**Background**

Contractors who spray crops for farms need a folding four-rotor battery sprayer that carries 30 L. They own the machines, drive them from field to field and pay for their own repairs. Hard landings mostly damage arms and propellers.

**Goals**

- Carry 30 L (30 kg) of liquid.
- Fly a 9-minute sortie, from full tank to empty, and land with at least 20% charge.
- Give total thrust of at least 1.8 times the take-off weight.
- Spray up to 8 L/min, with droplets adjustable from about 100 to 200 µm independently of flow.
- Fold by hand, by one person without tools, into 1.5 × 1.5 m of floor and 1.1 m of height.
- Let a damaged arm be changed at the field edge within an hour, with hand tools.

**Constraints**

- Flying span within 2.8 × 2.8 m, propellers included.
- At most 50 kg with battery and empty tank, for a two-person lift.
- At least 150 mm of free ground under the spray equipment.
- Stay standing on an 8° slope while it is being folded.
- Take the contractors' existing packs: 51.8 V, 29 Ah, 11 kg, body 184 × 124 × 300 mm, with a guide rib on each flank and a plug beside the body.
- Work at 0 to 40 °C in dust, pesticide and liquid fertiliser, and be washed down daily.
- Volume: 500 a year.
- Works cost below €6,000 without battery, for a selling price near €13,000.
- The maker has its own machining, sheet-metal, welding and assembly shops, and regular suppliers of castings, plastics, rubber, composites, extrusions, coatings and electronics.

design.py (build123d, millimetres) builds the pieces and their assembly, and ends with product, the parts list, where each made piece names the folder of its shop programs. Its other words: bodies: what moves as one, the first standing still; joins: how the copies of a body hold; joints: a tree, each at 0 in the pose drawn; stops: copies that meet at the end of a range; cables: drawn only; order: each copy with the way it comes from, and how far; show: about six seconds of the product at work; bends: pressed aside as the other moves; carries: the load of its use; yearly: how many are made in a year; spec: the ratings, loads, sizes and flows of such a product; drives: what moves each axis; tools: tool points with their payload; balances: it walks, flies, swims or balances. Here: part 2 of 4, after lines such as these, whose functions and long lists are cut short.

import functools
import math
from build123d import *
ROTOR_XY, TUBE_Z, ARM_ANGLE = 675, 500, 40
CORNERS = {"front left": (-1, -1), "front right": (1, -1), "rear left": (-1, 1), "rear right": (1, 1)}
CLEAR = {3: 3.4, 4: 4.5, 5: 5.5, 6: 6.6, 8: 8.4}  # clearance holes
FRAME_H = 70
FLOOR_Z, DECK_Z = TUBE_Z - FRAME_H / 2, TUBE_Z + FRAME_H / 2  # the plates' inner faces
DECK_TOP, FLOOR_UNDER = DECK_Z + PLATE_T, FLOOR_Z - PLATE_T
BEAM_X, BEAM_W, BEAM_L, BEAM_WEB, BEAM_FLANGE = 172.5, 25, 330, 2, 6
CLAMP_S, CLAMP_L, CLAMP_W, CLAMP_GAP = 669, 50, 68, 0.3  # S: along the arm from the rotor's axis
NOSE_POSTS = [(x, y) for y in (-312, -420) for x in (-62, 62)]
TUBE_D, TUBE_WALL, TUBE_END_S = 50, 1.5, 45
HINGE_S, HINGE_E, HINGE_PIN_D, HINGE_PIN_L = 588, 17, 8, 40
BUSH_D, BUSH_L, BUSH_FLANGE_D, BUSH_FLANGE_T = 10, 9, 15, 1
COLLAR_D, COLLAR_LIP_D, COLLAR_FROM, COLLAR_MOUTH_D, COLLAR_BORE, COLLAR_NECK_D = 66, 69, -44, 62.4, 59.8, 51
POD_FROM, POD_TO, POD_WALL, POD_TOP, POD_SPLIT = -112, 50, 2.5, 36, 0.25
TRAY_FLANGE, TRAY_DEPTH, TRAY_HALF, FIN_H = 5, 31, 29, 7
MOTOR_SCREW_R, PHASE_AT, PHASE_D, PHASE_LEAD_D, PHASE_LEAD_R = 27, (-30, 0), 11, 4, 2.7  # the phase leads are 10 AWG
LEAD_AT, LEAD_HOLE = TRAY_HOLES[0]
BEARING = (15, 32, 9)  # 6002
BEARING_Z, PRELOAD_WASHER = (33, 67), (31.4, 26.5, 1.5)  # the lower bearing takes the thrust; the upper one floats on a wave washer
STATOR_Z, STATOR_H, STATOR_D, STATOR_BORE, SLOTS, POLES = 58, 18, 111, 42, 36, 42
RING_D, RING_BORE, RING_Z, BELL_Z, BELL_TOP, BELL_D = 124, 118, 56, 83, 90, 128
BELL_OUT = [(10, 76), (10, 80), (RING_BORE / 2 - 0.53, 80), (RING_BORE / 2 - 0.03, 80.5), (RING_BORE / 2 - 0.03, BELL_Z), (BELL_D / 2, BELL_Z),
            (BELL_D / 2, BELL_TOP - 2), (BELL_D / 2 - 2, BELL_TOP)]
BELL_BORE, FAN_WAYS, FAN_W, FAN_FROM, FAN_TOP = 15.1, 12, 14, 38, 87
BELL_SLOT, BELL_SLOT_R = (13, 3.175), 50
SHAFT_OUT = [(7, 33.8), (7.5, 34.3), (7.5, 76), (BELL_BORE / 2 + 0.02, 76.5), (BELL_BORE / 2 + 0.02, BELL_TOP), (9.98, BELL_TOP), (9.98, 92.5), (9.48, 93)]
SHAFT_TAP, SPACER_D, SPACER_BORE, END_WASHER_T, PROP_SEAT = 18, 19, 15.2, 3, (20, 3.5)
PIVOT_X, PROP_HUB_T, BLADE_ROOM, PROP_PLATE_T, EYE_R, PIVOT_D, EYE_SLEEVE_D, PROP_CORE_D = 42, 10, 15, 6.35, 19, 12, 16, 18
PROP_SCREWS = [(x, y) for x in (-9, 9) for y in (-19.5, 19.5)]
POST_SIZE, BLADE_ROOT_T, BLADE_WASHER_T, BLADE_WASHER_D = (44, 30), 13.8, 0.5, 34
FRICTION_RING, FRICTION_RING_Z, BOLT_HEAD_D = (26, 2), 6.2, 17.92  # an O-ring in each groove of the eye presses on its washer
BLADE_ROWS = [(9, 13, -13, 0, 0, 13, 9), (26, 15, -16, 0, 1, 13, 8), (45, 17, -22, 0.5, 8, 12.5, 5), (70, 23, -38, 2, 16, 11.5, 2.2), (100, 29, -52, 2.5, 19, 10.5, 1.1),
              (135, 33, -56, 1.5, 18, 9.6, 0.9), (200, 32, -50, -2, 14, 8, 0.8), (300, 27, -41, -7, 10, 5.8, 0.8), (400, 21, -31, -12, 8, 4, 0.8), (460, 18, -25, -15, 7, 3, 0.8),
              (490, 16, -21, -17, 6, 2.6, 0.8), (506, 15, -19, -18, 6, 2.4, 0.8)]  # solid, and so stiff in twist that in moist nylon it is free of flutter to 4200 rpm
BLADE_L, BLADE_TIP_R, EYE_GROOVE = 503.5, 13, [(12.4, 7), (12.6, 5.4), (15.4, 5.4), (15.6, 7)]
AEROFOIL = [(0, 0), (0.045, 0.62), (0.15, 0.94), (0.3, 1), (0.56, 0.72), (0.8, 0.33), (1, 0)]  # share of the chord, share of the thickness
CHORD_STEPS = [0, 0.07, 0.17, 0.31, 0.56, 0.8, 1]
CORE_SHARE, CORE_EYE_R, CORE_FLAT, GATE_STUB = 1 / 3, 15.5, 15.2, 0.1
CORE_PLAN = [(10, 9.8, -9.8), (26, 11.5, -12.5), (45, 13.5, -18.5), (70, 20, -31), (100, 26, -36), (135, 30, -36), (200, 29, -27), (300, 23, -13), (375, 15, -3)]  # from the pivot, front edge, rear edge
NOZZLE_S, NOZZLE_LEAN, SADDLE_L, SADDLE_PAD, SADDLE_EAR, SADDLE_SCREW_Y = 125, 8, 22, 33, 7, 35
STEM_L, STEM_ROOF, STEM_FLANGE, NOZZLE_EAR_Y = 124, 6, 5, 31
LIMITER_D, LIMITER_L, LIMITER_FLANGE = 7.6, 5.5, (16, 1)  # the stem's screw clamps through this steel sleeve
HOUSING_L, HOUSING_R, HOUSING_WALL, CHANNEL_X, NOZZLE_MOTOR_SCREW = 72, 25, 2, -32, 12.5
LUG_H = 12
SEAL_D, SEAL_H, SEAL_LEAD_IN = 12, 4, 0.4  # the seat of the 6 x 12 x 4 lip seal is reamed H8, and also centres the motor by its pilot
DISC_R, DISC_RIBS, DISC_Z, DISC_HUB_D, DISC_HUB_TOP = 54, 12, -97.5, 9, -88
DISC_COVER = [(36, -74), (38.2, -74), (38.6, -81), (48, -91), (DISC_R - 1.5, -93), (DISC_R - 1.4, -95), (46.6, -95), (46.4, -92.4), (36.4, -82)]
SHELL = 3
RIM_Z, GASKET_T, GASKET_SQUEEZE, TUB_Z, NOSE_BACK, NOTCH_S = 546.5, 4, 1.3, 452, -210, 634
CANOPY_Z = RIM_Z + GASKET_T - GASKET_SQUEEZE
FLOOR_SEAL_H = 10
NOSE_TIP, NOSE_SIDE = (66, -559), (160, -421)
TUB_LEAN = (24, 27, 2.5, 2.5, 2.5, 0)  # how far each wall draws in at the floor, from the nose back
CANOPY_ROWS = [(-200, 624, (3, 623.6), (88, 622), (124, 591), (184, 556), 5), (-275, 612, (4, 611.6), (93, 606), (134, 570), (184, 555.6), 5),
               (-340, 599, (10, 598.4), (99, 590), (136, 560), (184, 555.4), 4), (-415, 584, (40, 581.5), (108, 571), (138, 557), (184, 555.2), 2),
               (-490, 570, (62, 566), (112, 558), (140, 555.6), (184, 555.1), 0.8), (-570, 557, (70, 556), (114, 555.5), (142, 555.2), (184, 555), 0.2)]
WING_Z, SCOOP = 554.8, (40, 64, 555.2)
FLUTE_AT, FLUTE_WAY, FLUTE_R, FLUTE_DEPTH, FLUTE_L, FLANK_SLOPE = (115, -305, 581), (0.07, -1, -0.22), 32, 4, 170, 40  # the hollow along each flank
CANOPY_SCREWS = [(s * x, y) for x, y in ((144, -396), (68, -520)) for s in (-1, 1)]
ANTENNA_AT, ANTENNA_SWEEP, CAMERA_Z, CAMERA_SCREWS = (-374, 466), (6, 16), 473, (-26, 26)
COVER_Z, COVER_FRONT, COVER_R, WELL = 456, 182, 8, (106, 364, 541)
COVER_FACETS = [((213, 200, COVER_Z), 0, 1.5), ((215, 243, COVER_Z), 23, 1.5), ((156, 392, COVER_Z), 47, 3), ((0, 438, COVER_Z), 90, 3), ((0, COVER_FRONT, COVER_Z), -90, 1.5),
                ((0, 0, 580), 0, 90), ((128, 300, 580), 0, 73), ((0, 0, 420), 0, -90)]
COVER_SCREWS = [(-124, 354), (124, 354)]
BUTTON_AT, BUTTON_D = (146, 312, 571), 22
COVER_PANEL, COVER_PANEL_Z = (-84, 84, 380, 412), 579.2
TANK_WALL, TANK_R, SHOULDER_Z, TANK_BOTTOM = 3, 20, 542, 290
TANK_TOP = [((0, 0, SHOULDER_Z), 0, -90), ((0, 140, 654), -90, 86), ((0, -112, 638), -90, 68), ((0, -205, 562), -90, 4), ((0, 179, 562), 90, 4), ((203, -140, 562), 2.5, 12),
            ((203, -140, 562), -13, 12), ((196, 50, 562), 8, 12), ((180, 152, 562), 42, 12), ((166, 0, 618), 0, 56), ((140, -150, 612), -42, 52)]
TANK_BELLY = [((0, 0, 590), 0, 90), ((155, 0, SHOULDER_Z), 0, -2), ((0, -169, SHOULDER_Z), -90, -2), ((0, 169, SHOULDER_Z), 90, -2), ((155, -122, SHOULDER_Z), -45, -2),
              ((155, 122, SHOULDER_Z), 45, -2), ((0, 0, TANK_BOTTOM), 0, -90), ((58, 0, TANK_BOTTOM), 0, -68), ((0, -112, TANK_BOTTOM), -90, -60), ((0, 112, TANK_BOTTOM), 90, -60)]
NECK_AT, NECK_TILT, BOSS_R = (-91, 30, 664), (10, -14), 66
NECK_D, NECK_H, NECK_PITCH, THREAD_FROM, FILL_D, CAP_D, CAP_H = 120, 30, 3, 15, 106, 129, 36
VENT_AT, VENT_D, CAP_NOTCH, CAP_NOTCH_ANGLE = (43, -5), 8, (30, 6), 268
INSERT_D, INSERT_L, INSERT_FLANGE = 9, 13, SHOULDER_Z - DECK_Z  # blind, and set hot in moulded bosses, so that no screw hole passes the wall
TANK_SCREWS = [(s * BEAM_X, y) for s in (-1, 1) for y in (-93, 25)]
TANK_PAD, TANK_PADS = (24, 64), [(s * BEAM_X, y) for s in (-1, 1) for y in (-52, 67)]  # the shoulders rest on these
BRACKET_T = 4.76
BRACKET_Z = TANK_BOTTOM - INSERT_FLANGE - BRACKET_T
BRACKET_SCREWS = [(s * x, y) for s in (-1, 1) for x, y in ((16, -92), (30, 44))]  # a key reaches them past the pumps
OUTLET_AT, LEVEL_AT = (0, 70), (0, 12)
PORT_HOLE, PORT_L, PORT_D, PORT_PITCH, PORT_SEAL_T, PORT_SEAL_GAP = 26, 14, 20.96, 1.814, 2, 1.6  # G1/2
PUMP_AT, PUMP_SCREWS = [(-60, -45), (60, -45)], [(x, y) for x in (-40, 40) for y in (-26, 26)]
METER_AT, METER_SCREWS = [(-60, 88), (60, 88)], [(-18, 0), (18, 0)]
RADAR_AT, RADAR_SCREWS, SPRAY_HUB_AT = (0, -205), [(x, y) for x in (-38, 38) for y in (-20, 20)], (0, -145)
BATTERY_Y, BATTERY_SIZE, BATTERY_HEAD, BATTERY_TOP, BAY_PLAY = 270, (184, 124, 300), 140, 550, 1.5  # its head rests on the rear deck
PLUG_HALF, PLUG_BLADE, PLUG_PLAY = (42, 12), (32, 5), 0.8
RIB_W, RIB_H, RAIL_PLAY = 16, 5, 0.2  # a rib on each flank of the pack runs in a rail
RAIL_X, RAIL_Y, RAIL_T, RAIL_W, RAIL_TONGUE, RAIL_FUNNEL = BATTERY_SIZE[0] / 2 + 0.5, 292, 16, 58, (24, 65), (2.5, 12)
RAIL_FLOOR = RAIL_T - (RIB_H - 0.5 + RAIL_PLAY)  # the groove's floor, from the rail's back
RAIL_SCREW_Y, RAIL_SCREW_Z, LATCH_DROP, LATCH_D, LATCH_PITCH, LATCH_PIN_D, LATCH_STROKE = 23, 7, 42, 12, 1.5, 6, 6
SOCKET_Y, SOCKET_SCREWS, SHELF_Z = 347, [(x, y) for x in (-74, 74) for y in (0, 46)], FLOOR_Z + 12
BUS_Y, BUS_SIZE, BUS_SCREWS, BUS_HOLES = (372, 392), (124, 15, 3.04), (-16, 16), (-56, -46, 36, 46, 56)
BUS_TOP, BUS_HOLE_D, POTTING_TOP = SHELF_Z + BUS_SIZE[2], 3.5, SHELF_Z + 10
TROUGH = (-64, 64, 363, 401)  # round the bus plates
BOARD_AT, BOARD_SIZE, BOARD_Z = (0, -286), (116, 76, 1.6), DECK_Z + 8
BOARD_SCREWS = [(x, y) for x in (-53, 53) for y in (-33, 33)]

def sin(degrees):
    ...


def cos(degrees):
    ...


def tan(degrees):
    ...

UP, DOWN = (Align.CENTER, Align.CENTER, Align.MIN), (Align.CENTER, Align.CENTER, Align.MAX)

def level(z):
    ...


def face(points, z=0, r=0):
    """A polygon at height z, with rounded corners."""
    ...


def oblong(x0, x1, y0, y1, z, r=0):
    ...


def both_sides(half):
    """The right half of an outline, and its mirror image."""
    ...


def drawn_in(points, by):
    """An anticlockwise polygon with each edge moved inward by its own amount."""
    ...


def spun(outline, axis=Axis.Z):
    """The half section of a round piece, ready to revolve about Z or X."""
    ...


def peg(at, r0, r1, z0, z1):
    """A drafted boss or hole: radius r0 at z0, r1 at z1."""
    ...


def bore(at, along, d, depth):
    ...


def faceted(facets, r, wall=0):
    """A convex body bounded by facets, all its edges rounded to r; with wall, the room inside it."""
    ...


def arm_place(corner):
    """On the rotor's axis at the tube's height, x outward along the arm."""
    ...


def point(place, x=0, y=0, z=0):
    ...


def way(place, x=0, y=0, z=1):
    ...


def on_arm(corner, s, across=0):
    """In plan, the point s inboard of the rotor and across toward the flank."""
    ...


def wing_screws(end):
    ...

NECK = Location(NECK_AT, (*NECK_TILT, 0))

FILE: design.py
def make_motor_bell():
    with BuildPart() as bell:
        revolve(spun(BELL_OUT + [(BELL_BORE / 2 + 0.5, BELL_TOP), (BELL_BORE / 2, BELL_TOP - 0.5), (BELL_BORE / 2, 76)]), Axis.Z)
        with BuildSketch(level(FAN_TOP)):  # channels that pump the cooling air out at the rim
            with PolarLocations(FAN_FROM + 20, FAN_WAYS):
                SlotCenterToCenter(40, FAN_W)
        extrude(amount=-12, mode=Mode.SUBTRACT)
        with BuildSketch(level(BELL_TOP)):
            with Locations((0, -BELL_SLOT_R), (0, BELL_SLOT_R)):
                SlotOverall(*BELL_SLOT)
        extrude(amount=-5, mode=Mode.SUBTRACT)
        with Locations(*[(x, y, BELL_TOP) for x, y in PROP_SCREWS]):
            Hole(2)
    return bell.part


def make_motor_shaft():
    with BuildPart() as shaft:
        revolve(spun([(0, SHAFT_OUT[0][1])] + SHAFT_OUT + [(0, SHAFT_OUT[-1][1])]), Axis.Z)
        add(bore((0, 0, SHAFT_OUT[0][1]), (0, 0, 1), 6, SHAFT_TAP), mode=Mode.SUBTRACT)
    return shaft.part


def sleeve(d, hole, length):
    with BuildPart() as part:
        Cylinder(d / 2, length, align=UP)
        Cylinder(hole / 2, length, align=UP, mode=Mode.SUBTRACT)
    return part.part


def make_bearing_spacer():
    return sleeve(SPACER_D, SPACER_BORE, BEARING_Z[1] - BEARING_Z[0] - BEARING[2])


# ================================================================ propeller
def prop_outline(ears):
    waist = POST_SIZE[1] / 2
    with BuildSketch() as outline:
        with Locations((-PIVOT_X, 0), (PIVOT_X, 0)):
            Circle(EYE_R)
        Rectangle(2 * PIVOT_X, 2 * waist)
        fillet([v for v in outline.vertices() if abs(abs(v.Y) - waist) < 0.01], 7 if ears else 16)
        if ears:
            RectangleRounded(29, 51, 4.5)
            fillet([v for v in outline.vertices() if abs(abs(v.Y) - waist) < 0.01 and abs(v.X) < 16], 5.5)
    return outline.sketch


def make_prop_hub():
    with BuildPart() as hub:
        extrude(prop_outline(True), amount=PROP_HUB_T)
        with BuildSketch(level(PROP_HUB_T)):  # the post ends the blades' swing
            RectangleRounded(*POST_SIZE, 2)
        extrude(amount=BLADE_ROOM)
        Cylinder(PROP_SEAT[0] / 2, PROP_SEAT[1], align=UP, mode=Mode.SUBTRACT)  # centres on the shaft's head
        Cylinder(PROP_CORE_D / 2, PROP_HUB_T + BLADE_ROOM, align=UP, mode=Mode.SUBTRACT)
        with Locations((-PIVOT_X, 0), (PIVOT_X, 0)):
            Cylinder(4, PROP_HUB_T, align=UP, mode=Mode.SUBTRACT)
        with Locations(*PROP_SCREWS):
            Cylinder(CLEAR[4] / 2, PROP_HUB_T, align=UP, mode=Mode.SUBTRACT)
    return hub.part


def make_prop_plate():
    with BuildPart() as plate:
        extrude(prop_outline(False), amount=PROP_PLATE_T)
        with Locations((-PIVOT_X, 0, PROP_PLATE_T), (PIVOT_X, 0, PROP_PLATE_T)):
            CounterSinkHole(CLEAR[8] / 2, BOLT_HEAD_D / 2, counter_sink_angle=90)
    return plate.part


def make_blade_bush():
    return sleeve(PIVOT_D - 0.2, 8.1, BLADE_ROOM)


def make_blade_sleeve():
    """Moulded into the eye. At 3500 rpm the blade pulls 7.3 kN: 25 MPa in the eye's net section, 70 at the sleeve's edge"""
    return sleeve(EYE_SLEEVE_D, PIVOT_D, BLADE_ROOT_T)


def make_blade_washer():
    return sleeve(BLADE_WASHER_D, PIVOT_D + 0.2, BLADE_WASHER_T)


def blade_skins(x, lead, trail, z, pitch, t, land, share=1):
    """Points on the upper and the lower skin of a cambered section, or on a share of its thickness."""
    def skin(side):
        for u, full in AEROFOIL:
            y = lead + (trail - lead) * u
            camber = 0.14 * (lead - trail) * u * (1 - u) * min(pitch / 6, 1)
            yield Vector(x, y, z + y * tan(pitch) + camber + side * share * (land + (t - land) * full) / 2)
    return list(skin(1)), list(skin(-1))


def aerofoil(*row):
    """The section has a narrow land at each edge, for the mould's parting."""
    top, under = blade_skins(*row)
    return Wire([Edge.make_spline(top, parameters=CHORD_STEPS), Edge.make_line(top[-1], under[-1]), Edge.make_spline(under, parameters=CHORD_STEPS), Edge.make_line(under[0], top[0])])


@functools.cache
def blade_core(stub=0):
    """Its gate is cut off on a flat behind the eye; with stub, the room that it takes in the blade."""
    half = CORE_SHARE * BLADE_ROOT_T / 2
    with BuildPart() as core:
        add(Solid.make_loft([aerofoil(*row, CORE_SHARE) for row in BLADE_ROWS]))
        extrude(face([(x, rear) for x, _, rear in CORE_PLAN] + [(x, front) for x, front, _ in CORE_PLAN[::-1]]), amount=40, both=True, mode=Mode.INTERSECT)
        revolve(spun([(EYE_SLEEVE_D / 2, -half), (CORE_EYE_R - 0.05, -half), (CORE_EYE_R, 0), (CORE_EYE_R - 0.05, half), (EYE_SLEEVE_D / 2, half)]), Axis.Z)
        split(bisect_by=Plane.YZ.offset(-CORE_FLAT - stub))
    return core.part


def make_blade_core_ccw():
    return blade_core()


@functools.cache
def blade_body():
    with BuildPart() as blade:
        add(Solid.make_loft([aerofoil(*row) for row in BLADE_ROWS]))
        with BuildSketch() as tip:
            add(oblong(BLADE_L - 40, BLADE_L + 20, -40, 40, 0))
            add(oblong(BLADE_L - 80, BLADE_L, -60, 60, 0), mode=Mode.SUBTRACT)
            for y, side in ((BLADE_ROWS[-1][1] + 2, 1), (BLADE_ROWS[-1][2] - 2.5, -1)):
                with Locations((BLADE_L - BLADE_TIP_R / 2, y - side * BLADE_TIP_R / 2)):
                    Rectangle(BLADE_TIP_R, BLADE_TIP_R)
                with Locations((BLADE_L - BLADE_TIP_R, y - side * BLADE_TIP_R)):
                    Circle(BLADE_TIP_R, mode=Mode.SUBTRACT)
        extrude(amount=40, both=True, mode=Mode.SUBTRACT)
        half = BLADE_ROOT_T / 2
        revolve(spun([(EYE_SLEEVE_D / 2, -half), (EYE_R - 0.15, -half), (EYE_R, 0), (EYE_R - 0.15, half), (EYE_SLEEVE_D / 2, half)]), Axis.Z)
        for side in (-1, 1):  # shallow grooves for the friction rings
            revolve(spun([(r, side * z) for r, z in EYE_GROOVE]), Axis.Z, mode=Mode.SUBTRACT)
    return blade.part


@functools.cache
def make_blade_ccw():
    with BuildPart() as blade:
        add(blade_body())
        add(blade_core(GATE_STUB), mode=Mode.SUBTRACT)
    return blade.part


def other_hand(part):
    with BuildPart() as mirrored:
        add(part)
        mirror(about=Plane.XZ, mode=Mode.REPLACE)
    return mirrored.part


def make_blade_core_cw():
    return other_hand(blade_core())


def make_blade_cw():
    return other_hand(make_blade_ccw())


# ================================================================ nozzle
def saddle_section():
    r = TUBE_D / 2
    with BuildSketch() as section:
        Circle(r + 4)
        with Locations((0, SADDLE_PAD / 2)):
            Trapezoid(40, SADDLE_PAD, 80)
        RectangleRounded(2 * SADDLE_SCREW_Y + 12, 2 * SADDLE_EAR, 2)
        fillet([v for v in section.vertices() if v.Y > 0 and abs(math.hypot(v.X, v.Y) - r - 4) < 0.01], 3.5)
        Circle(r, mode=Mode.SUBTRACT)
        split(bisect_by=Plane.XZ.offset(-0.4), keep=Keep.BOTTOM)
    return section.sketch


def make_nozzle_saddle():
    """Two of these clamp the tube; the lower one carries the stem."""
    with BuildPart() as saddle:
        extrude(Plane.YZ * saddle_section(), amount=SADDLE_L / 2, both=True)
        for y, d in ((-SADDLE_SCREW_Y, CLEAR[4]), (SADDLE_SCREW_Y, 4)):
            add(bore((0, y, 0), (0, 0, 1), d, SADDLE_EAR), mode=Mode.SUBTRACT)
        add(bore((0, 0, SADDLE_PAD), (0, 0, -1), 5, 12), mode=Mode.SUBTRACT)
    return saddle.part


def eared(z, lean=0):
    """The flange by which stem and housing meet."""
    with BuildSketch(level(z)) as flange:
        Circle(HOUSING_R + 1 - lean)
        SlotCenterToCenter(2 * NOZZLE_EAR_Y, 11 - 2 * lean, rotation=90)
    return flange.sketch.face()


STEM_ROOM = [(0, -3), (9.9, -3), (10.8, -34), (21, -STEM_L + 10), (21.4, -STEM_L - 1), (0, -STEM_L - 1)]
STEM_TOP = Plane((0, 0, 0), z_dir=(sin(NOZZLE_LEAN), 0, cos(NOZZLE_LEAN)))  # lies on the saddle


def stem_body():
    with BuildPart() as stem:
        revolve(spun([(0, 4), (13.4, 4), (14.3, -33), (24.5, -STEM_L + 10), (24.8, -STEM_L), (0, -STEM_L)]), Axis.Z)
        loft([eared(-STEM_L), eared(-STEM_L + STEM_FLANGE, 0.2)], ruled=True)
        split(bisect_by=STEM_TOP, keep=Keep.BOTTOM)
    return stem.part


def make_nozzle_stem():
    with BuildPart() as room:
        revolve(spun(STEM_ROOM), Axis.Z)
        split(bisect_by=STEM_TOP.offset(-STEM_ROOF), keep=Keep.BOTTOM)
    with BuildSketch(Plane.YZ.offset(18)) as notch:  # the rubber closes round the motor's lead and grips it
        with Locations((0, 2 - STEM_L)):
            Circle(2)
        Polygon((-2.1, -STEM_L - 1), (2.1, -STEM_L - 1), (2, 2 - STEM_L), (-2, 2 - STEM_L), align=None)
    with BuildPart() as stem:
        add(stem_body())
        add(room.part, mode=Mode.SUBTRACT)
        add(peg((-STEM_ROOF / 2 * sin(NOZZLE_LEAN), 0), LIMITER_D / 2 + 0.5, LIMITER_D / 2 + 0.5, -9, 3), mode=Mode.SUBTRACT)
        for y in (-NOZZLE_EAR_Y, NOZZLE_EAR_Y):
            add(peg((0, y), 2.2, 2.3, -STEM_L - 1, -STEM_L + STEM_FLANGE + 1), mode=Mode.SUBTRACT)
        extrude(notch.sketch, amount=12, dir=(1, 0, 0), mode=Mode.SUBTRACT)
    return stem.part


def housing_casting():
    """The motor is screwed to its floor; in the rotor's wash its wall sheds the motor's 32 W at 35 K."""
    floor = -HOUSING_L + 3
    with BuildPart() as housing:
        add(peg((0, 0), HOUSING_R - 1.4, HOUSING_R, -HOUSING_L, 0))
        loft([eared(-3, 0.1), eared(0)], ruled=True)
        for y in (-NOZZLE_EAR_Y, NOZZLE_EAR_Y):
            add(peg((0, y), 4, 4.3, -LUG_H, 0))
        add(peg((CHANNEL_X, 0), 5.8, 6, -LUG_H, 0))  # the check valve's lug
        loft([oblong(CHANNEL_X, -HOUSING_R + 1, -t, t, z) for z, t in ((-LUG_H, 1.5), (0, 1.8))], ruled=True)
        add(peg((0, 0), 8.3, 8.5, -HOUSING_L - SEAL_H, floor))
        add(peg((0, 0), HOUSING_R - 1.9 - HOUSING_WALL, HOUSING_R - HOUSING_WALL, floor, 0), mode=Mode.SUBTRACT)
        add(peg((0, 0), SEAL_D / 2 - 0.3, SEAL_D / 2 - 0.5, -HOUSING_L - SEAL_H, floor), mode=Mode.SUBTRACT)  # the lip seal's seat is cored small
        add([peg((CHANNEL_X, 0), 2.1, 2.4, -LUG_H, 0), *[peg((0, y), 1.3, 1.6, -LUG_H, 0) for y in (-NOZZLE_EAR_Y, NOZZLE_EAR_Y)]], mode=Mode.SUBTRACT)  # cored leads for the tap drills
    return housing.part


def make_nozzle_housing():
    with BuildPart() as housing:
        add(housing_casting())
        mouth = -HOUSING_L - SEAL_H
        add(bore((0, 0, mouth), (0, 0, 1), SEAL_D, SEAL_H + 3), mode=Mode.SUBTRACT)
        add(peg((0, 0), SEAL_D / 2 + SEAL_LEAD_IN, SEAL_D / 2, mouth, mouth + SEAL_LEAD_IN), mode=Mode.SUBTRACT)
        add(bore((CHANNEL_X, 0, 0), (0, 0, -1), 6, LUG_H), mode=Mode.SUBTRACT)
        for y in (-1, 1):
            add([bore((0, y * NOZZLE_EAR_Y, 0), (0, 0, -1), 4, LUG_H), bore((0, y * NOZZLE_MOTOR_SCREW, -HOUSING_L), (0, 0, 1), CLEAR[3], 3)], mode=Mode.SUBTRACT)
    return housing.part


def make_disc_cover():
    """Its rim is the well into which the liquid drops."""
    with BuildPart() as cover:
        revolve(spun(DISC_COVER), Axis.Z)
    return cover.part


def shaft_flat(d, z):
    with BuildSketch(level(z)) as section:
        Circle(d / 2)
        with Locations((d - 0.4, 0)):
            Rectangle(d, d, mode=Mode.SUBTRACT)
    return section.sketch


def make_disc_hub():
    """Moulded into the disc: the nut clamps it to the shaft's shoulder, and the flat drives it"""
    with BuildPart() as hub:
        add(peg((0, 0), DISC_HUB_D / 2, DISC_HUB_D / 2, DISC_Z - 2.5, DISC_HUB_TOP))
        extrude(shaft_flat(5.03, DISC_Z - 3), amount=14, mode=Mode.SUBTRACT)
    return hub.part


def make_spray_disc():
    with BuildPart() as disc:
        revolve(spun([(0, DISC_Z - 2.5), (DISC_R + 0.6, DISC_Z - 2.5), (DISC_R + 0.5, DISC_Z), (7.4, DISC_Z), (7, DISC_HUB_TOP), (0, DISC_HUB_TOP)]), Axis.Z)
        with PolarLocations(0, DISC_RIBS):  # the ribs fling the liquid out, and their tips centre the cover
            add(Solid.make_loft([oblong(24 + t, DISC_R - t, -1 + t, 1 - t, z).outer_wire() for z, t in ((DISC_Z - 0.5, 0), (-95, 0.1))], ruled=True))
            add(Solid.make_loft([oblong(DISC_R - 1.3 + t, DISC_R - 0.1 - t, -0.9 + t, 0.9 - t, z).outer_wire() for z, t in ((-95, 0), (-93.5, 0.1))], ruled=True))
        add(bore((0, 0, DISC_HUB_TOP), (0, 0, -1), DISC_HUB_D, 14), mode=Mode.SUBTRACT)
    return disc.part


# ================================================================ covers
def nose_outline(drop=0, wall=0):
    """The nose in plan: at the rim, or a share of the way down to the tub's floor; with wall, its inside."""
    wing = on_arm("front right", NOTCH_S, 40)
    half = [NOSE_TIP, NOSE_SIDE, on_arm("front right", NOTCH_S, -44), wing, (wing[0] - (NOSE_BACK - wing[1]) / tan(ARM_ANGLE), NOSE_BACK)]
    leans = [*TUB_LEAN[1:], *TUB_LEAN[-2::-1]]
    return drawn_in(both_sides(half), [lean * drop + wall * math.hypot(1, lean / (RIM_Z - TUB_Z) * bool(drop)) for lean in leans])


def tub_body(wall=0, above=0):
    share = lambda z: (RIM_Z - z) / (RIM_Z - TUB_Z) or 1e-9
    return Solid.make_loft([face(nose_outline(share(z), wall), z, 5 - wall).outer_wire() for z in (TUB_Z + wall, RIM_Z + above)], ruled=True)


def root_slots(end, width, grow=0):
    """Round-ended slots for the hinge forks: open upward in the tub, downward in the rear cover."""
    with BuildSketch(Plane.YZ) as slot:
        Circle(width / 2 + grow)
        Polygon((-width / 2 - grow, 0), (width / 2 + grow, 0), (width / 2 + 2 + grow, -end * 60), (-width / 2 - 2 - grow, -end * 60), align=None)
    cutter = Solid.extrude(slot.sketch.face(), (70, 0, 0))
    return [arm_place(c) * Pos(-CLAMP_S + CLAMP_L / 2, 0, 0) * cutter for c in CORNERS if CORNERS[c][1] == end]


def floor_opening():
    half = [on_arm("front right", 710, -37), on_arm("front right", NOTCH_S + 4, -37), on_arm("front right", NOTCH_S + 4, 36), (168, -200)]
    return Solid.extrude(face(both_sides(half), TUB_Z - 1), (0, 0, SHELL + 1))


def tub_openings():
    """Behind the bulkhead the tub has no back wall and no floor."""
    back = Solid.make_loft([oblong(-x, x, NOSE_BACK - 6 - lean, NOSE_BACK + 10, z).outer_wire() for z, x, lean in ((TUB_Z - 1, 200, 0), (RIM_Z + 1, 200, 2))], ruled=True)
    return [back, floor_opening(), *root_slots(-1, 58)]


def tub_front(z):
    """On the nose's front wall at height z: z outward, x to the right."""
    lean = math.atan2(TUB_LEAN[0], RIM_Z - TUB_Z)
    return Plane((0, NOSE_TIP[1] + (RIM_Z - z) * math.tan(lean), z), x_dir=(1, 0, 0), z_dir=(0, -math.cos(lean), -math.sin(lean))).location


def antenna_place(side):
    """On the nose's side wall, z outward."""
    y, z = ANTENNA_AT
    corners = lambda height: [Vector(*p, height) for p in nose_outline((RIM_Z - height) / (RIM_Z - TUB_Z))[1:3]]
    (a, b), (c, _) = corners(z), corners(z + 10)
    normal, at = (b - a).cross(c - a).normalized(), a + (b - a) * ((y - a.Y) / (b.Y - a.Y))
    normal = Vector(side * normal.X, normal.Y, normal.Z)
    ahead = Vector(0, -ANTENNA_SWEEP[1], -ANTENNA_SWEEP[0]).normalized()
    return Plane((side * at.X, y, z), x_dir=ahead - normal * normal.dot(ahead), z_dir=normal).location


def tub_moulding():
    with BuildPart() as tub:
        add(tub_body())
        add(tub_body(SHELL, 1), mode=Mode.SUBTRACT)
        add(tub_openings(), mode=Mode.SUBTRACT)
        for at in NOSE_POSTS:  # sunk seats for the screws
            add(peg(at, 7.8, 7.3, TUB_Z + 1, FLOOR_UNDER))
            add([peg(at, 4.9, 4.6, TUB_Z - 1, FLOOR_UNDER - SHELL), peg(at, CLEAR[4] / 2, CLEAR[4] / 2, TUB_Z, FLOOR_UNDER + 1)], mode=Mode.SUBTRACT)
    return tub.part


def tub_holes():
    front = tub_front(CAMERA_Z)
    return [(front * Pos(x, 0, 0), CLEAR[3]) for x in CAMERA_SCREWS] + [(front, 8)] + [(antenna_place(side), 6.5) for side in (-1, 1)]


def make_nose_tub():
    with BuildPart() as tub:
        add(tub_moulding())
        for place, d in tub_holes():
            add(bore(point(place, z=1), way(place, z=-1), d, SHELL + 2), mode=Mode.SUBTRACT)
    return tub.part


def make_canopy_gasket():
    with BuildPart() as gasket:
        with BuildSketch():
            add(face(nose_outline(), 0, 5))
            add(face(nose_outline(wall=4), 0, 2), mode=Mode.SUBTRACT)
            add(oblong(-200, 200, NOSE_BACK - 8, 0, 0), mode=Mode.SUBTRACT)
        extrude(amount=GASKET_T)
    return gasket.part


def make_floor_seal():
    """A sponge strip along the back edge of the tub's floor, which the floor plate squeezes"""
    half = [on_arm("front right", s, across) for s, across in ((707, -46), (645, -46), (645, -38), (710, -38))]
    with BuildPart() as seal:
        extrude(face(both_sides(half)), amount=FLOOR_SEAL_H, dir=(0, 0, 1))
    return seal.part


def make_root_gasket():
    """Foam behind the tub's slot round a front arm, up to the canopy's gasket: it keeps spray out, but is no tight seal."""
    with BuildPart() as gasket:
        with BuildSketch():
            add(oblong(-33, 33, -34, RIM_Z - TUBE_Z + 1, 0, 3))
            Circle(26.5, mode=Mode.SUBTRACT)
        extrude(amount=8)
    return gasket.part


def canopy_section(y, crown, crease, crest, flank, wing, hollow, wall):
    half = [Vector(0, crown), *map(Vector, (crease, crest, flank, wing)), Vector(230, WING_Z)]
    normals = [Vector(a.Y - b.Y, b.X - a.X).normalized() for a, b in zip(half, half[1:])]
    shifts = [Vector(0, 1), Vector(0, 1), *((a + b) / (1 + a.dot(b)) for a, b in zip(normals[1:], normals[2:])), Vector(0, 1)]
    half = [p - shift * wall for p, shift in zip(half, shifts)] + [Vector(230, 500)]
    at = lambda p, side: Vector(side * p.X, y, p.Y)
    edges = [Edge.make_three_point_arc(at(half[1], -1), at(half[0], 1), at(half[1], 1)), Edge.make_line(at(half[-1], 1), at(half[-1], -1))]
    for side in (1, -1):
        edges.append(Edge.make_three_point_arc(at(half[1], side), at((half[1] + half[2]) / 2 - Vector(0, hollow), side), at(half[2], side)))
        edges += [Edge.make_line(at(a, side), at(b, side)) for a, b in zip(half[2:], half[3:])]
    return Wire(edges)


def flank_flute(side, wall):
    """A spindle that lies along a flank and dips into it."""
    r, reach = FLUTE_R + wall, FLUTE_L * 0.7
    ends = r - FLUTE_DEPTH * (2 * reach / FLUTE_L) ** 2
    outline = Wire([Edge.make_three_point_arc((ends, 0, -reach), (r, 0, 0), (ends, 0, reach)), *Wire.make_polygon([(ends, 0, reach), (0, 0, reach), (0, 0, -reach), (ends, 0, -reach)], close=False).edges()])
    mirrored = lambda x, y, z: Vector(side * x, y, z)
    centre = mirrored(*FLUTE_AT) + mirrored(sin(FLANK_SLOPE), 0, cos(FLANK_SLOPE)) * (FLUTE_R - FLUTE_DEPTH)
    along = mirrored(*FLUTE_WAY)
    return Plane(centre, x_dir=along.cross(Vector(side, 0, 0)) * side, z_dir=along).location * Solid.revolve(Face(outline), 360, Axis.Z)


@functools.cache
def canopy_body(wall=0, below=0):
    """The dome with its crests, cut to the nose's outline, less the scoop over the camera and the hollow in each flank."""
    with BuildPart() as body:
        add(Solid.make_loft([canopy_section(*row, wall) for row in CANOPY_ROWS]))
        loft([face(nose_outline(wall=wall + (z - CANOPY_Z) * tan(2)), z, 5 - wall) for z in (CANOPY_Z - below, 630)], ruled=True, mode=Mode.INTERSECT)
        a, b, z = SCOOP
        loft([Face(Wire([Edge.make_ellipse(b + grow, a + grow, Plane((0, NOSE_TIP[1], h), x_dir=(0, -1, 0)))])) for h, grow in ((z - wall, wall * 0.45), (z + 20 - wall, 18 + wall * 0.45))],
             ruled=True, mode=Mode.SUBTRACT)
        add([flank_flute(side, wall) for side in (-1, 1)], mode=Mode.SUBTRACT)
    return body.part


def screw_well(at, top, grow=0):
    """A sunk seat for an M4 screw, down on the deck; grown, its boss."""
    return peg(at, 4.2 + grow, 4.2 + grow + (top - DECK_TOP) * tan(1), DECK_TOP + SHELL * (1 - min(grow / 2, 1)), top)


def make_canopy():
    with BuildPart() as canopy:
        add(canopy_body())
        add(canopy_body(SHELL, 1), mode=Mode.SUBTRACT)
        for at in CANOPY_SCREWS + wing_screws(-1):
            add((screw_well(at, 600, 2.2) & canopy_body(SHELL / 2, 20)).solids())
            add([screw_well(at, 600), peg(at, CLEAR[4] / 2, CLEAR[4] / 2, DECK_Z, CANOPY_Z)], mode=Mode.SUBTRACT)
    return canopy.part


def battery_well(wall=0):
    half, back, low = WELL
    return Solid.make_loft([oblong(-half - wall - lean, half + wall + lean, 100, back + wall + lean, z, 12 + wall).outer_wire() for z, lean in ((low - 100 * (not wall), -2 * (not wall)), (low + 50, 1))], ruled=True)


def button_dish(wall=0):
    return peg(BUTTON_AT, 16 + wall * 0.7, 21 + wall * 0.7, BUTTON_AT[2] - 3 - wall, BUTTON_AT[2] + 14 - wall)


def cover_panel():
    """A shallow field behind the well."""
    with BuildPart() as panel:
        extrude(oblong(*COVER_PANEL, COVER_PANEL_Z, 6), amount=2, taper=-20)
    return panel.part


def cover_room(wall=SHELL):
    with BuildPart() as room:
        add(faceted(COVER_FACETS, COVER_R, wall))
        add([battery_well(wall), button_dish(wall)], mode=Mode.SUBTRACT)
    return room.part


def cover_openings():
    """The front wall clears the frame, and the side walls the arms."""
    frame = Solid.make_loft([oblong(-x, x, COVER_FRONT - 10, COVER_FRONT + 14, z).outer_wire() for z, x in ((COVER_Z - 1, 190), (WELL[2], 188))], ruled=True)
    return [frame, *root_slots(1, COLLAR_D + 4)]

def make_rear_cover():
    with BuildPart() as cover:
        add(faceted(COVER_FACETS, COVER_R))
        split(bisect_by=level(COVER_Z))
        add([cover_room(), battery_well(), button_dish(), cover_panel(), *cover_openings()], mode=Mode.SUBTRACT)
        add(peg(BUTTON_AT, BUTTON_D / 2, BUTTON_D / 2, WELL[2], 590), mode=Mode.SUBTRACT)
        for at in COVER_SCREWS + wing_screws(1):
            add((screw_well(at, 600, 2.2) & faceted(COVER_FACETS, COVER_R, SHELL / 2)).solids())
            add([screw_well(at, 600), peg(at, CLEAR[4] / 2, CLEAR[4] / 2, DECK_Z, CANOPY_Z)], mode=Mode.SUBTRACT)
    return cover.part


# ================================================================ tank
def seam(body, *parts):
    """The edges along which the parts of a body meet."""
    return [e for e in body.edges() if all(part.shell().distance_to(e @ 0.5) < 0.01 for part in parts)]


def tank_inserts():
    return [(*at, SHOULDER_Z) for at in TANK_SCREWS] + [(*at, TANK_BOTTOM) for at in BRACKET_SCREWS]


def insert_seat(wall):
    """The room of an insert; with wall, the boss that forms over it."""
    r, top = INSERT_D / 2 + wall, INSERT_L + wall
    with BuildPart() as seat:
        add(peg((0, 0), r, r, -1, top))
        if wall:
            fillet(seat.edges().sort_by(Axis.Z)[-1], wall)
            add(peg((0, 0), r + 1.7, r, wall - 1, wall + 2.5))
    return seat.part


@functools.cache
def tank_body(wall=0):
    with BuildPart() as boss:  # the filler's seat, which leaves the mould upward
        add(peg((0, 0), BOSS_R + 56 * tan(20) - wall / cos(20), BOSS_R + wall * tan(20) - wall / cos(20), -56, -wall))
        fillet(boss.edges().sort_by(Axis.Z)[-1], 7 - wall)
    top, belly = faceted(TANK_TOP, TANK_R, wall), faceted(TANK_BELLY, TANK_R + 8, wall)
    with BuildPart() as body:
        add([top, belly])
        fillet(seam(body, top, belly), 5 + wall)
        add(NECK * boss.part)
        fillet(seam(body, top, NECK * boss.part), 3 + wall)
        with Locations(*tank_inserts()):
            add(insert_seat(wall), mode=Mode.SUBTRACT)
    return body.part


def make_tank():
    with BuildPart() as tank:
        add(tank_body())
        add(tank_body(TANK_WALL), mode=Mode.SUBTRACT)
        add(bore(point(NECK, z=1), way(NECK, z=-1), FILL_D + 0.4, TANK_WALL + 2), mode=Mode.SUBTRACT)
        for x, y in (OUTLET_AT, LEVEL_AT):
            add(bore((x, y, TANK_BOTTOM - 1), (0, 0, 1), PORT_HOLE, TANK_WALL + 2), mode=Mode.SUBTRACT)
    return tank.part


NECK_OUT = [(FILL_D / 2 - 0.5, -3), (FILL_D / 2, -2.5), (FILL_D / 2, 0), (NECK_D / 2, 0), (NECK_D / 2, NECK_H - 1.5), (NECK_D / 2 - 1.5, NECK_H)]
NECK_IN = [(NECK_D / 2 - 5, NECK_H), (NECK_D / 2 - 5, 3), (FILL_D / 2 - 3, 3), (FILL_D / 2 - 3, -3)]


def make_filler_neck():
    with BuildPart() as neck:
        revolve(spun(NECK_OUT + NECK_IN), Axis.Z)
    return neck.part


SEAL_T, SEAL_SQUEEZE = 3, 1  # 110 N, which 4 N m on the cap give
CAP_ROOF = NECK_H + SEAL_T - SEAL_SQUEEZE
THREAD_TO, SEAL_SEAT_R = CAP_ROOF - 1.2, 58.1


def cap_grip(wall=0):
    """The raised half of the lid, with a wavy edge for the fingers."""
    r = CAP_D / 2 - 12 - wall
    def outline(z, lean):
        edge = [(-r + lean, -6 + wall + lean), (-28, 7 + wall + lean), (0, -9 + wall + lean), (26, 5 + wall + lean), (r - lean, 6 + wall + lean)]
        a, b = Vector(*edge[0], z), Vector(*edge[-1], z)
        return Wire([Edge.make_spline([Vector(x, y, z) for x, y in edge], parameters=[0, 1, 2, 3, 4]), Edge.make_three_point_arc(b, Vector(0, r - lean, z), a)])
    return Solid.make_loft([outline(CAP_ROOF - 0.5 + 1.5 * (not wall), 0), outline(CAP_ROOF + 8 - wall, 0.8)], ruled=True)


def cap_notch():
    """In the skirt's rim."""
    (width, high), low = CAP_NOTCH, CAP_ROOF + 6 - CAP_H
    sections = [oblong(NECK_D / 2 - 6, CAP_D / 2 + 2, -half, half, z).outer_wire() for z, half in ((low - 1, width / 2 + 0.5), (low + high, width / 2))]
    return Rot(0, 0, CAP_NOTCH_ANGLE) * Solid.make_loft(sections, ruled=True)


def cap_moulding():
    """With a band of stock inside, in which the thread is cut."""
    top, low = CAP_ROOF + 3, CAP_ROOF + 3 - CAP_H + 3
    with BuildPart() as cap:
        add(peg((0, 0), CAP_D / 2, CAP_D / 2 - 0.6, low, top))
        fillet(cap.edges().sort_by(Axis.Z)[-1], 2)
        add(cap_grip())
        with PolarLocations(CAP_D / 2 + 2.6, 4, 15):  # finger flutes
            add(peg((0, 0), 4, 5, low + 4, top + 1), mode=Mode.SUBTRACT)
        add([peg((0, 0), NECK_D / 2 + 0.5, NECK_D / 2 + 0.3, low - 1, THREAD_FROM), peg((0, 0), SEAL_SEAT_R + 0.2, SEAL_SEAT_R, THREAD_FROM, CAP_ROOF), cap_grip(2.5)], mode=Mode.SUBTRACT)
        add(peg(VENT_AT, VENT_D / 2, VENT_D / 2, NECK_H, top + 1), mode=Mode.SUBTRACT)  # the vent's seat
        add(cap_notch(), mode=Mode.SUBTRACT)
    return cap.part


def make_filler_cap():
    with BuildPart() as cap:
        add(cap_moulding())
        add(peg((0, 0), NECK_D / 2, NECK_D / 2, THREAD_FROM, THREAD_TO), mode=Mode.SUBTRACT)
    return cap.part


def make_cap_seal():
    """Closed-cell EPDM sponge; wider than the thread's crests, it stays in the cap."""
    return sleeve(2 * SEAL_SEAT_R + 1, FILL_D + 1, SEAL_T)


def make_tank_pad():
    with BuildPart() as pad:
        extrude(oblong(-TANK_PAD[0] / 2, TANK_PAD[0] / 2, -TANK_PAD[1] / 2, TANK_PAD[1] / 2, 0, 4), amount=SHOULDER_Z - DECK_Z)
    return pad.part


def bracket_taps():
    return [(x + dx, y + dy) for places, screws in ((PUMP_AT, PUMP_SCREWS), (METER_AT, METER_SCREWS), ([RADAR_AT], RADAR_SCREWS)) for x, y in places for dx, dy in screws]


def make_pump_bracket():
    with BuildPart() as bracket:
        with BuildSketch():
            add(face(both_sides([(48, -236), (48, -150), (108, -84), (108, -6), (86, 40), (86, 102)]), r=8))
            with Locations(*BRACKET_SCREWS):
                Circle(CLEAR[5] / 2, mode=Mode.SUBTRACT)
            with Locations(*bracket_taps()):
                Circle(2, mode=Mode.SUBTRACT)
            with Locations(OUTLET_AT):
                Circle(20, mode=Mode.SUBTRACT)
            with Locations((0, PUMP_AT[0][1] - 8)):
                RectangleRounded(22, 52, 10, mode=Mode.SUBTRACT)
            with Locations((0, SPRAY_HUB_AT[1] + 29)):
                RectangleRounded(100, 22, 10, mode=Mode.SUBTRACT)
            with Locations(*PUMP_AT):
                RectangleRounded(60, 52, 10, mode=Mode.SUBTRACT)
            with Locations(RADAR_AT):
                RectangleRounded(56, 40, 10, mode=Mode.SUBTRACT)
            with Locations(LEVEL_AT):
                RectangleRounded(156, 38, 12, mode=Mode.SUBTRACT)
        extrude(amount=BRACKET_T)
    return bracket.part


# ================================================================ electrics
def make_bus_plate():
    with BuildPart() as plate:
        with BuildSketch():
            RectangleRounded(*BUS_SIZE[:2], 3)
            with Locations(*[(x, 0) for x in BUS_SCREWS]):
                Circle(CLEAR[5] / 2, mode=Mode.SUBTRACT)
            with Locations(*[(x, 0) for x in BUS_HOLES]):  # the leads and the fuse holder are soldered in
                Circle(BUS_HOLE_D / 2, mode=Mode.SUBTRACT)
        extrude(amount=BUS_SIZE[2])
    return plate.part


def make_hub_board():
    with BuildPart() as board:
        with BuildSketch():
            RectangleRounded(*BOARD_SIZE[:2], 3)
            with Locations(*BOARD_SCREWS):
                Circle(1.6, mode=Mode.SUBTRACT)
        extrude(amount=BOARD_SIZE[2])
    return board.part


# ================================================================ bought parts
HEADS = {"ISO4762": {3: (5.5, 3), 4: (7, 4), 5: (8.5, 5)}, "ISO7380": {3: (5.7, 1.65), 4: (7.6, 2.2), 5: (9.5, 2.75), 6: (10.5, 3.3)}}
# Every screw that goes into metal is set with medium threadlocker, save those through the lamp covers, canopy, tub and rear cover: it cracks PC and ASA, so these have a dry nylon patch.
# The clamp bolts, of class A4-80, and the discs have nylon-insert nuts.
SCREWS = {"Beam screw": ("ISO7380", 5, 10), "Clamp bolt": ("ISO4762", 5, 90), "Post screw": ("ISO7380", 4, 10), "Tub screw": ("ISO4762", 4, 16), "Cover screw": ("ISO4762", 4, 12),
          "Clip screw": ("ISO4762", 5, 12), "Socket screw": ("ISO7380", 4, 10), "Bus screw": ("ISO4762", 5, 12), "Board screw": ("ISO7380", 3, 8), "Camera screw": ("ISO4762", 3, 10),
          "Tank screw": ("ISO4762", 5, 20), "Bracket screw": ("ISO7380", 5, 16), "Payload screw": ("ISO4762", 4, 8), "Pod screw": ("ISO4762", 4, 16), "Clocking screw": ("ISO7380", 4, 16),
          "Motor screw": ("ISO4762", 4, 10), "Shaft screw": ("ISO7380", 6, 16), "Lamp screw": ("ISO4762", 3, 6), "Hub screw": ("ISO4762", 4, 16), "Blade bolt": ("ISO10642", 8, 30),
          "Saddle screw": ("ISO4762", 4, 14), "Stem screw": ("ISO7380", 5, 16), "Housing screw": ("ISO7380", 4, 16), "Nozzle motor screw": ("ISO7380", 3, 8), "Rail screw": ("ISO7380", 4, 16)}


@functools.cache
def screw(kind, d, length):
    head, high = HEADS[kind][d]
    crown = [(head / 2, high * 0.9), (head * 0.45, high)] if kind == "ISO4762" else [(head / 2, high * 0.15), (head * 0.44, high * 0.45), (head * 0.33, high * 0.78), (head * 0.21, high)]
    with BuildPart() as part:
        revolve(spun([(0, -length), (d * 0.38, -length), (d / 2, d * 0.12 - length), (d / 2, 0), (head / 2, 0), *crown, (0, high)]), Axis.Z)
        with BuildSketch(level(high)):
            RegularPolygon(d * (0.38 if kind == "ISO4762" else 0.3), 6, major_radius=False)
        extrude(amount=-high * 0.55, mode=Mode.SUBTRACT)
    return part.part


def sunk_screw(d, length, head):
    with BuildPart() as part:
        revolve(spun([(0, -length), (d * 0.4, -length), (d / 2, d / 10 - length), (d / 2, (d - head) / 2), (head / 2, 0), (0, 0)]), Axis.Z)
        with BuildSketch():
            RegularPolygon(2.5, 6, major_radius=False)
        extrude(amount=-3.5, mode=Mode.SUBTRACT)
    return part.part


def o_ring(d, cord):
    with BuildPart() as ring:
        Torus((d + cord) / 2, cord / 2)
    return ring.part


def nut(flats, d, high, collar=0):
    with BuildPart() as part:
        with BuildSketch():
            RegularPolygon(flats / 2, 6, major_radius=False)
        extrude(amount=high)
        if collar:
            add(peg((0, 0), flats * 0.47, flats * 0.4, high, high + collar))
        Cylinder(d / 2, 4 * high, mode=Mode.SUBTRACT)
    return part.part


def round_part(outline):
    with BuildPart() as part:
        revolve(spun(outline), Axis.Z)
    return part.part


def grommet(hole, bore_d, wall, lip=0.5):
    """Rubber, a little wider than its hole: a flange below z = 0, a bead above the wall."""
    r = hole / 2 + 0.2
    return round_part([(bore_d / 2, -1.5), (r + 1.3, -1.5), (r + 1.3, 0), (r, 0), (r, wall), (r + lip, wall), (r - 0.3, wall + 1.5), (bore_d / 2, wall + 1.5)])


def phase_leads():
    return [(PHASE_LEAD_R * cos(a), PHASE_LEAD_R * sin(a)) for a in (0, 120, 240)]


def make_phase_grommet():
    """It seals round each of the three leads."""
    with BuildPart() as seal:
        add(grommet(PHASE_D, 0, 9.4, 0.02))
        with Locations(*phase_leads()):
            Hole(PHASE_LEAD_D / 2)
    return seal.part


def make_edge_trim():
    """On the end of a side beam's inner web, round which the leads turn."""
    with BuildPart() as trim:
        with BuildSketch():
            add(oblong(-2.5, 2.5, -5.5, 1.5, 0, 1.2))
            add(oblong(-BEAM_WEB / 2 + 0.1, BEAM_WEB / 2 - 0.1, -6, 0, 0), mode=Mode.SUBTRACT)
        extrude(amount=26, both=True)
    return trim.part


def make_hinge_bush():
    r, (out, rim) = HINGE_PIN_D / 2 + 0.05, (BUSH_D / 2, BUSH_FLANGE_D / 2)
    return round_part([(r, -BUSH_L), (out, -BUSH_L), (out, 0), (rim, 0), (rim, BUSH_FLANGE_T), (r, BUSH_FLANGE_T)])


def make_stem_limiter():
    rim, low = LIMITER_FLANGE[0] / 2, -LIMITER_L - LIMITER_FLANGE[1]
    return round_part([(2.65, 0), (LIMITER_D / 2, 0), (LIMITER_D / 2, -LIMITER_L), (rim, -LIMITER_L), (rim, low), (2.65, low)])


def make_cap_vent():
    """Rubber: a stem that is tight in the lid, and a bead beneath it."""
    r = VENT_D / 2 + 0.2
    return round_part([(2.2, -6), (r - 0.4, -6), (r + 0.6, -3), (r, -3), (r, 0), (6, 0), (5.4, 1), (2.2, 1)])


def capsule(d, length):
    """A mated plug and socket, which lie in their leads."""
    return round_part([(0, 0), (d / 2 - 0.5, 0), (d / 2, 0.5), (d / 2, length - 0.5), (d / 2 - 0.5, length), (0, length)])


def block(x, y, z):
    with BuildPart() as part:
        Box(x, y, z, align=UP)
    return part.part


def dowel(d, length):
    return round_part([(0, 0), (d * 0.4, 0), (d / 2, d / 10), (d / 2, length - d / 10), (d * 0.4, length), (0, length)])


def module(x, y, z, r=4):
    """A potted or cased electronic unit."""
    with BuildPart() as part:
        extrude(oblong(-x / 2, x / 2, -y / 2, y / 2, 0, r), amount=z)
        chamfer(part.edges().group_by(Axis.Z)[-1], 1.2)
    return part.part


def make_post():
    with BuildPart() as post:
        with BuildSketch():
            RegularPolygon(3.5, 6, major_radius=False)
        extrude(amount=FRAME_H)
        add([peg((0, 0), 2, 2, 0, 13), peg((0, 0), 2, 2, FRAME_H - 13, FRAME_H)], mode=Mode.SUBTRACT)
    return post.part


def make_stator():
    with BuildPart() as stator:
        with BuildSketch(level(STATOR_Z)):  # laminations on a spoked carrier
            Circle(42)
            Circle(37, mode=Mode.SUBTRACT)
            with PolarLocations(31, 6):
                Rectangle(14, 5)
            with PolarLocations(STATOR_D / 2 - 7.5, SLOTS):
                Rectangle(13, 4)
            with PolarLocations(STATOR_D / 2 - 1, SLOTS):
                Rectangle(1.8, 7.6)
            Circle(25)
            Circle(STATOR_BORE / 2, mode=Mode.SUBTRACT)
        extrude(amount=STATOR_H)
        with Locations((0, 0, STATOR_Z + STATOR_H / 2)), PolarLocations(48, SLOTS):  # the coils
            Box(10, 6.8, STATOR_H + 6)
        with Locations((*PHASE_AT, STATOR_Z + 2)):
            Box(8, 10, 6)
    return stator.part


def make_magnet_ring():
    with BuildPart() as ring:
        add(Pos(0, 0, RING_Z) * sleeve(RING_D, RING_BORE, BELL_Z - RING_Z))
        with Locations((0, 0, STATOR_Z + STATOR_H / 2)), PolarLocations(STATOR_D / 2 + 2.25, POLES):
            Box(3.5, 7.4, STATOR_H)
    return ring.part


ESC_Z, ESC_FROM = -TRAY_DEPTH + POD_WALL, -33


def make_speed_controller():
    with BuildPart() as esc:
        add(Pos(ESC_FROM + 37, 0, ESC_Z) * module(74, 46, 20, 3))
        extrude(oblong(ESC_FROM, ESC_FROM + 12, -14, 14, ESC_Z + 10, 1), amount=-ESC_Z - 3)  # its leads come out of the potting here
        extrude(oblong(LEAD_AT[0] - 4, ESC_FROM + 1, -6, 6, ESC_Z + 4, 1), amount=10)  # the nozzle's outlet
    return esc.part


def make_nozzle_motor():
    floor = -HOUSING_L + 3
    with BuildPart() as case:
        revolve(spun([(3.1, floor), (20, floor), (20, floor + 48), (0, floor + 48), (0, floor + 38), (14.3, floor + 38), (14.3, floor + 8), (3.1, floor + 8)]), Axis.Z)
        add(Pos(0, 0, floor - 2.5) * sleeve(SEAL_D - 0.04, 6.2, 2.5))  # its pilot
        for y in (-NOZZLE_MOTOR_SCREW, NOZZLE_MOTOR_SCREW):
            add(peg((0, y), 1.5, 1.5, floor, floor + 7), mode=Mode.SUBTRACT)
    return case.part


def make_nozzle_rotor():
    floor = -HOUSING_L + 3
    with BuildPart() as rotor:
        revolve(spun([(0, DISC_HUB_TOP), (3, DISC_HUB_TOP), (3, floor + 8.2), (14, floor + 8.2), (14, floor + 37.8), (0, floor + 37.8)]), Axis.Z)
        extrude(shaft_flat(5, DISC_HUB_TOP), amount=DISC_Z - 1.5 - DISC_HUB_TOP)
        add(peg((0, 0), 2, 2, DISC_Z - 9, DISC_Z))
    return rotor.part


def make_hose_band():
    """Its eye stands off the tube, so that the lower prong of the folded arm's clip passes between tube and hose."""
    with BuildPart() as band:
        with BuildSketch(Plane.YZ):
            Circle(TUBE_D / 2 + 2.5)
            Rectangle(5, -HOSE_Z, align=(Align.CENTER, Align.MAX))
            with Locations((0, HOSE_Z)):
                Circle(7.5)
                Circle(4.2, mode=Mode.SUBTRACT)
            with Locations((0, HOSE_Z - 10)):  # its tail
                Rectangle(1.6, 8)
            Circle(TUBE_D / 2, mode=Mode.SUBTRACT)
        extrude(amount=4.5, both=True)
    return band.part


HOSE_Z, PUMP_AXIS, PUMP_IN_Z, PUMP_OUT_Z, PUMP_L = -45, -36, -54, -18, 140


def barb(at, along, d, length=14):
    return bore(at, along, d, length) - bore(at, along, d - 2.5, length)


def make_pump():
    """The catalogue's 140 x 95 x 70, with ports of 10.5 and 6.5."""
    with BuildPart() as pump:
        extrude(oblong(-47.5, 47.5, -33, 33, -3, 4), amount=3)
        extrude(oblong(-14, 14, -30, 30, -10), amount=8)
        add(bore((0, -PUMP_L / 2, PUMP_AXIS), (0, 1, 0), 62, 94))
        extrude(Plane.XZ.offset(-22) * oblong(-33, 33, -70, -4, 0, 11), amount=-34)
        add([barb((0, 56, PUMP_IN_Z), (0, 1, 0), 10.5), barb((0, 56, PUMP_OUT_Z), (0, 1, 0), 6.5)])
        add([bore((0, -45, PUMP_AXIS), (0, 1, 0), 30.2, 50), bore((0, -45, PUMP_AXIS), (0, -1, 0), 8.1, 26)], mode=Mode.SUBTRACT)
        for at in PUMP_SCREWS:
            add(peg(at, CLEAR[4] / 2, CLEAR[4] / 2, -3, 0), mode=Mode.SUBTRACT)
    return pump.part


def make_pump_rotor():
    with BuildPart() as rotor:
        add([bore((0, -44.9, PUMP_AXIS), (0, 1, 0), 30, 49.8), bore((0, -44, PUMP_AXIS), (0, -1, 0), 8, 25.5)])
    return rotor.part


def make_flowmeter():
    with BuildPart() as meter:
        extrude(oblong(-24, 24, -9, 9, -3, 4), amount=3)
        add(peg((0, 0), 13, 13, -26, 0))
        add([barb((0, side * 12, PUMP_OUT_Z), (0, side, 0), 6.5) for side in (-1, 1)])
        for at in METER_SCREWS:
            add(peg(at, CLEAR[4] / 2, CLEAR[4] / 2, -3, 0), mode=Mode.SUBTRACT)
    return meter.part


def make_radar():
    with BuildPart() as radar:
        extrude(oblong(-44, 44, -27, 27, -3, 5), amount=3)
        add(Rot(180, 0, 0) * module(64, 60, 22, 6))
        for at in RADAR_SCREWS:
            add(peg(at, CLEAR[4] / 2, CLEAR[4] / 2, -3, 0), mode=Mode.SUBTRACT)
    return radar.part


OUTLET_Z, PORT_SEAT = BRACKET_Z + PUMP_IN_Z - TANK_BOTTOM, -PORT_L - PORT_SEAL_GAP
COCK_Z, COCK_D, DRAIN_D, DRAIN_Z = OUTLET_Z - 22, 14, 8, OUTLET_Z - 44


def make_tank_insert():
    r = INSERT_D / 2
    return round_part([(2.5, -INSERT_FLANGE), (7, -INSERT_FLANGE), (7, 0), (r, 0), (r, INSERT_L), (0, INSERT_L), (0, 10), (2.5, 10)])


def make_tank_port():
    r, pilot = PORT_D / 2, PORT_HOLE / 2 - 0.1
    return round_part([(r, -PORT_L), (15, -PORT_L), (15, -4), (20, -4), (20, 0), (pilot, 0), (pilot, TANK_WALL), (r, TANK_WALL)])


def port_plug():
    """The thread and the hexagon of what screws into a tank port."""
    with BuildPart() as plug:
        with BuildSketch(level(PORT_SEAT)):
            RegularPolygon(14, 6, major_radius=False)
        extrude(amount=-6)
        add(peg((0, 0), PORT_D / 2, PORT_D / 2, PORT_SEAT, 0))
    return plug.part


def make_outlet():
    """A strainer, a barb for each pump, and below them the drain cock's body."""
    with BuildPart() as outlet:
        add(port_plug())
        revolve(spun([(0, DRAIN_Z), (6, DRAIN_Z), (6, COCK_Z - 12), (8, COCK_Z - 10), (8, 34), (0, 34)]), Axis.Z)
        add([bore((-14, 0, OUTLET_Z), (1, 0, 0), 10.5, 28), bore((0, -10, COCK_Z), (0, 1, 0), COCK_D + 7, 20)])
        add([bore((-14, 0, OUTLET_Z), (1, 0, 0), 8, 28), peg((0, 0), 5.5, 5.5, OUTLET_Z - 4, 30), bore((-15, 0, TANK_WALL + 4), (1, 0, 0), 9, 30)], mode=Mode.SUBTRACT)
        add([bore((0, 0, OUTLET_Z), (0, 0, -1), DRAIN_D, 50), bore((0, -8, COCK_Z), (0, 1, 0), COCK_D + 0.04, 20)], mode=Mode.SUBTRACT)
    return outlet.part


def make_drain_cock():
    """Shut; a quarter turn opens it."""
    with BuildPart() as cock:
        add(bore((0, -7.9, COCK_Z), (0, 1, 0), COCK_D, 20))
        extrude(Plane.XZ.offset(-11) * oblong(-18, 18, COCK_Z - 4, COCK_Z + 4, 0, 3), amount=-10)
        add(bore((-COCK_D, 0, COCK_Z), (1, 0, 0), DRAIN_D, 2 * COCK_D), mode=Mode.SUBTRACT)
    return cock.part


def make_level_switch():
    with BuildPart() as switch:
        add(port_plug())
        revolve(spun([(0, -30), (6, -30), (6, -1), (3, -1), (3, 14), (8, 14), (8, 32), (3, 32), (3, 42), (0, 42)]), Axis.Z)
    return switch.part


def make_battery():
    (x, y, high), plug_y, rail_y = BATTERY_SIZE, SOCKET_Y - BATTERY_Y, RAIL_Y - BATTERY_Y
    bottom = BATTERY_TOP - high
    with BuildPart() as pack:
        extrude(oblong(-x / 2, x / 2, -y / 2, y / 2, bottom, 8), amount=high)
        chamfer(pack.edges().group_by(Axis.Z)[0], 5)
        extrude(oblong(-x / 2, x / 2, -BATTERY_HEAD / 2, BATTERY_HEAD / 2, DECK_TOP, 8), amount=BATTERY_TOP - DECK_TOP)
        extrude(oblong(-PLUG_HALF[0], PLUG_HALF[0], y / 2 - 5, plug_y + PLUG_HALF[1], BATTERY_TOP, 3), amount=FLOOR_Z + 32.5 - BATTERY_TOP)  # the plug
        extrude(oblong(-PLUG_BLADE[0], PLUG_BLADE[0], plug_y - PLUG_BLADE[1], plug_y + PLUG_BLADE[1], FLOOR_Z + 14, 2), amount=20)
        ribs = ((bottom + 12, 0, RIB_W / 4), (bottom + 36, RIB_H, RIB_W / 2), (BATTERY_TOP, RIB_H, RIB_W / 2))  # their pointed ends find the rails and push the latch back
        loft([oblong(-x / 2 - out, x / 2 + out, rail_y - half, rail_y + half, z) for z, out, half in ribs], ruled=True)
        add(bore((x / 2, rail_y, FLOOR_Z - LATCH_DROP), (1, 0, 0), LATCH_PIN_D + 0.6, RIB_H), mode=Mode.SUBTRACT)
        with BuildSketch(Plane.XZ):  # the handle
            add(oblong(-65, 65, BATTERY_TOP - 20, BATTERY_TOP + 30, 0, 12))
            add(oblong(-53, 53, BATTERY_TOP, BATTERY_TOP + 21, 0, 5), mode=Mode.SUBTRACT)
        extrude(amount=10, both=True)
        add(peg((80, 30), 7, 7, BATTERY_TOP, BATTERY_TOP + 2))
    return pack.part


def make_latch_body():
    with BuildPart() as body:
        add(nut(14, LATCH_PIN_D + 0.1, 6))
        add(Pos(0, 0, -11) * sleeve(LATCH_D, LATCH_PIN_D + 0.1, 11))
    return body.part


def make_latch_pin():
    """Its spring, inside the body, holds it 4.5 deep in the pack's rib; pulled and turned, it stays out."""
    r, tip = LATCH_PIN_D / 2, -RAIL_FLOOR - RAIL_PLAY - 4.5
    return round_part([(0, tip), (r - 0.5, tip), (r, tip + 0.5), (r, 6), (6.5, 6), (6.5, 14), (10.5, 18), (10.5, 21), (8, 23), (0, 23)])


def bus_screws():
    return [(x, y) for y in BUS_Y for x in BUS_SCREWS]


def bus_rib():
    """Between plus and minus."""
    return Solid.extrude(oblong(*TROUGH[:2], sum(BUS_Y) / 2 - 1.5, sum(BUS_Y) / 2 + 1.5, SHELF_Z), (0, 0, 7))
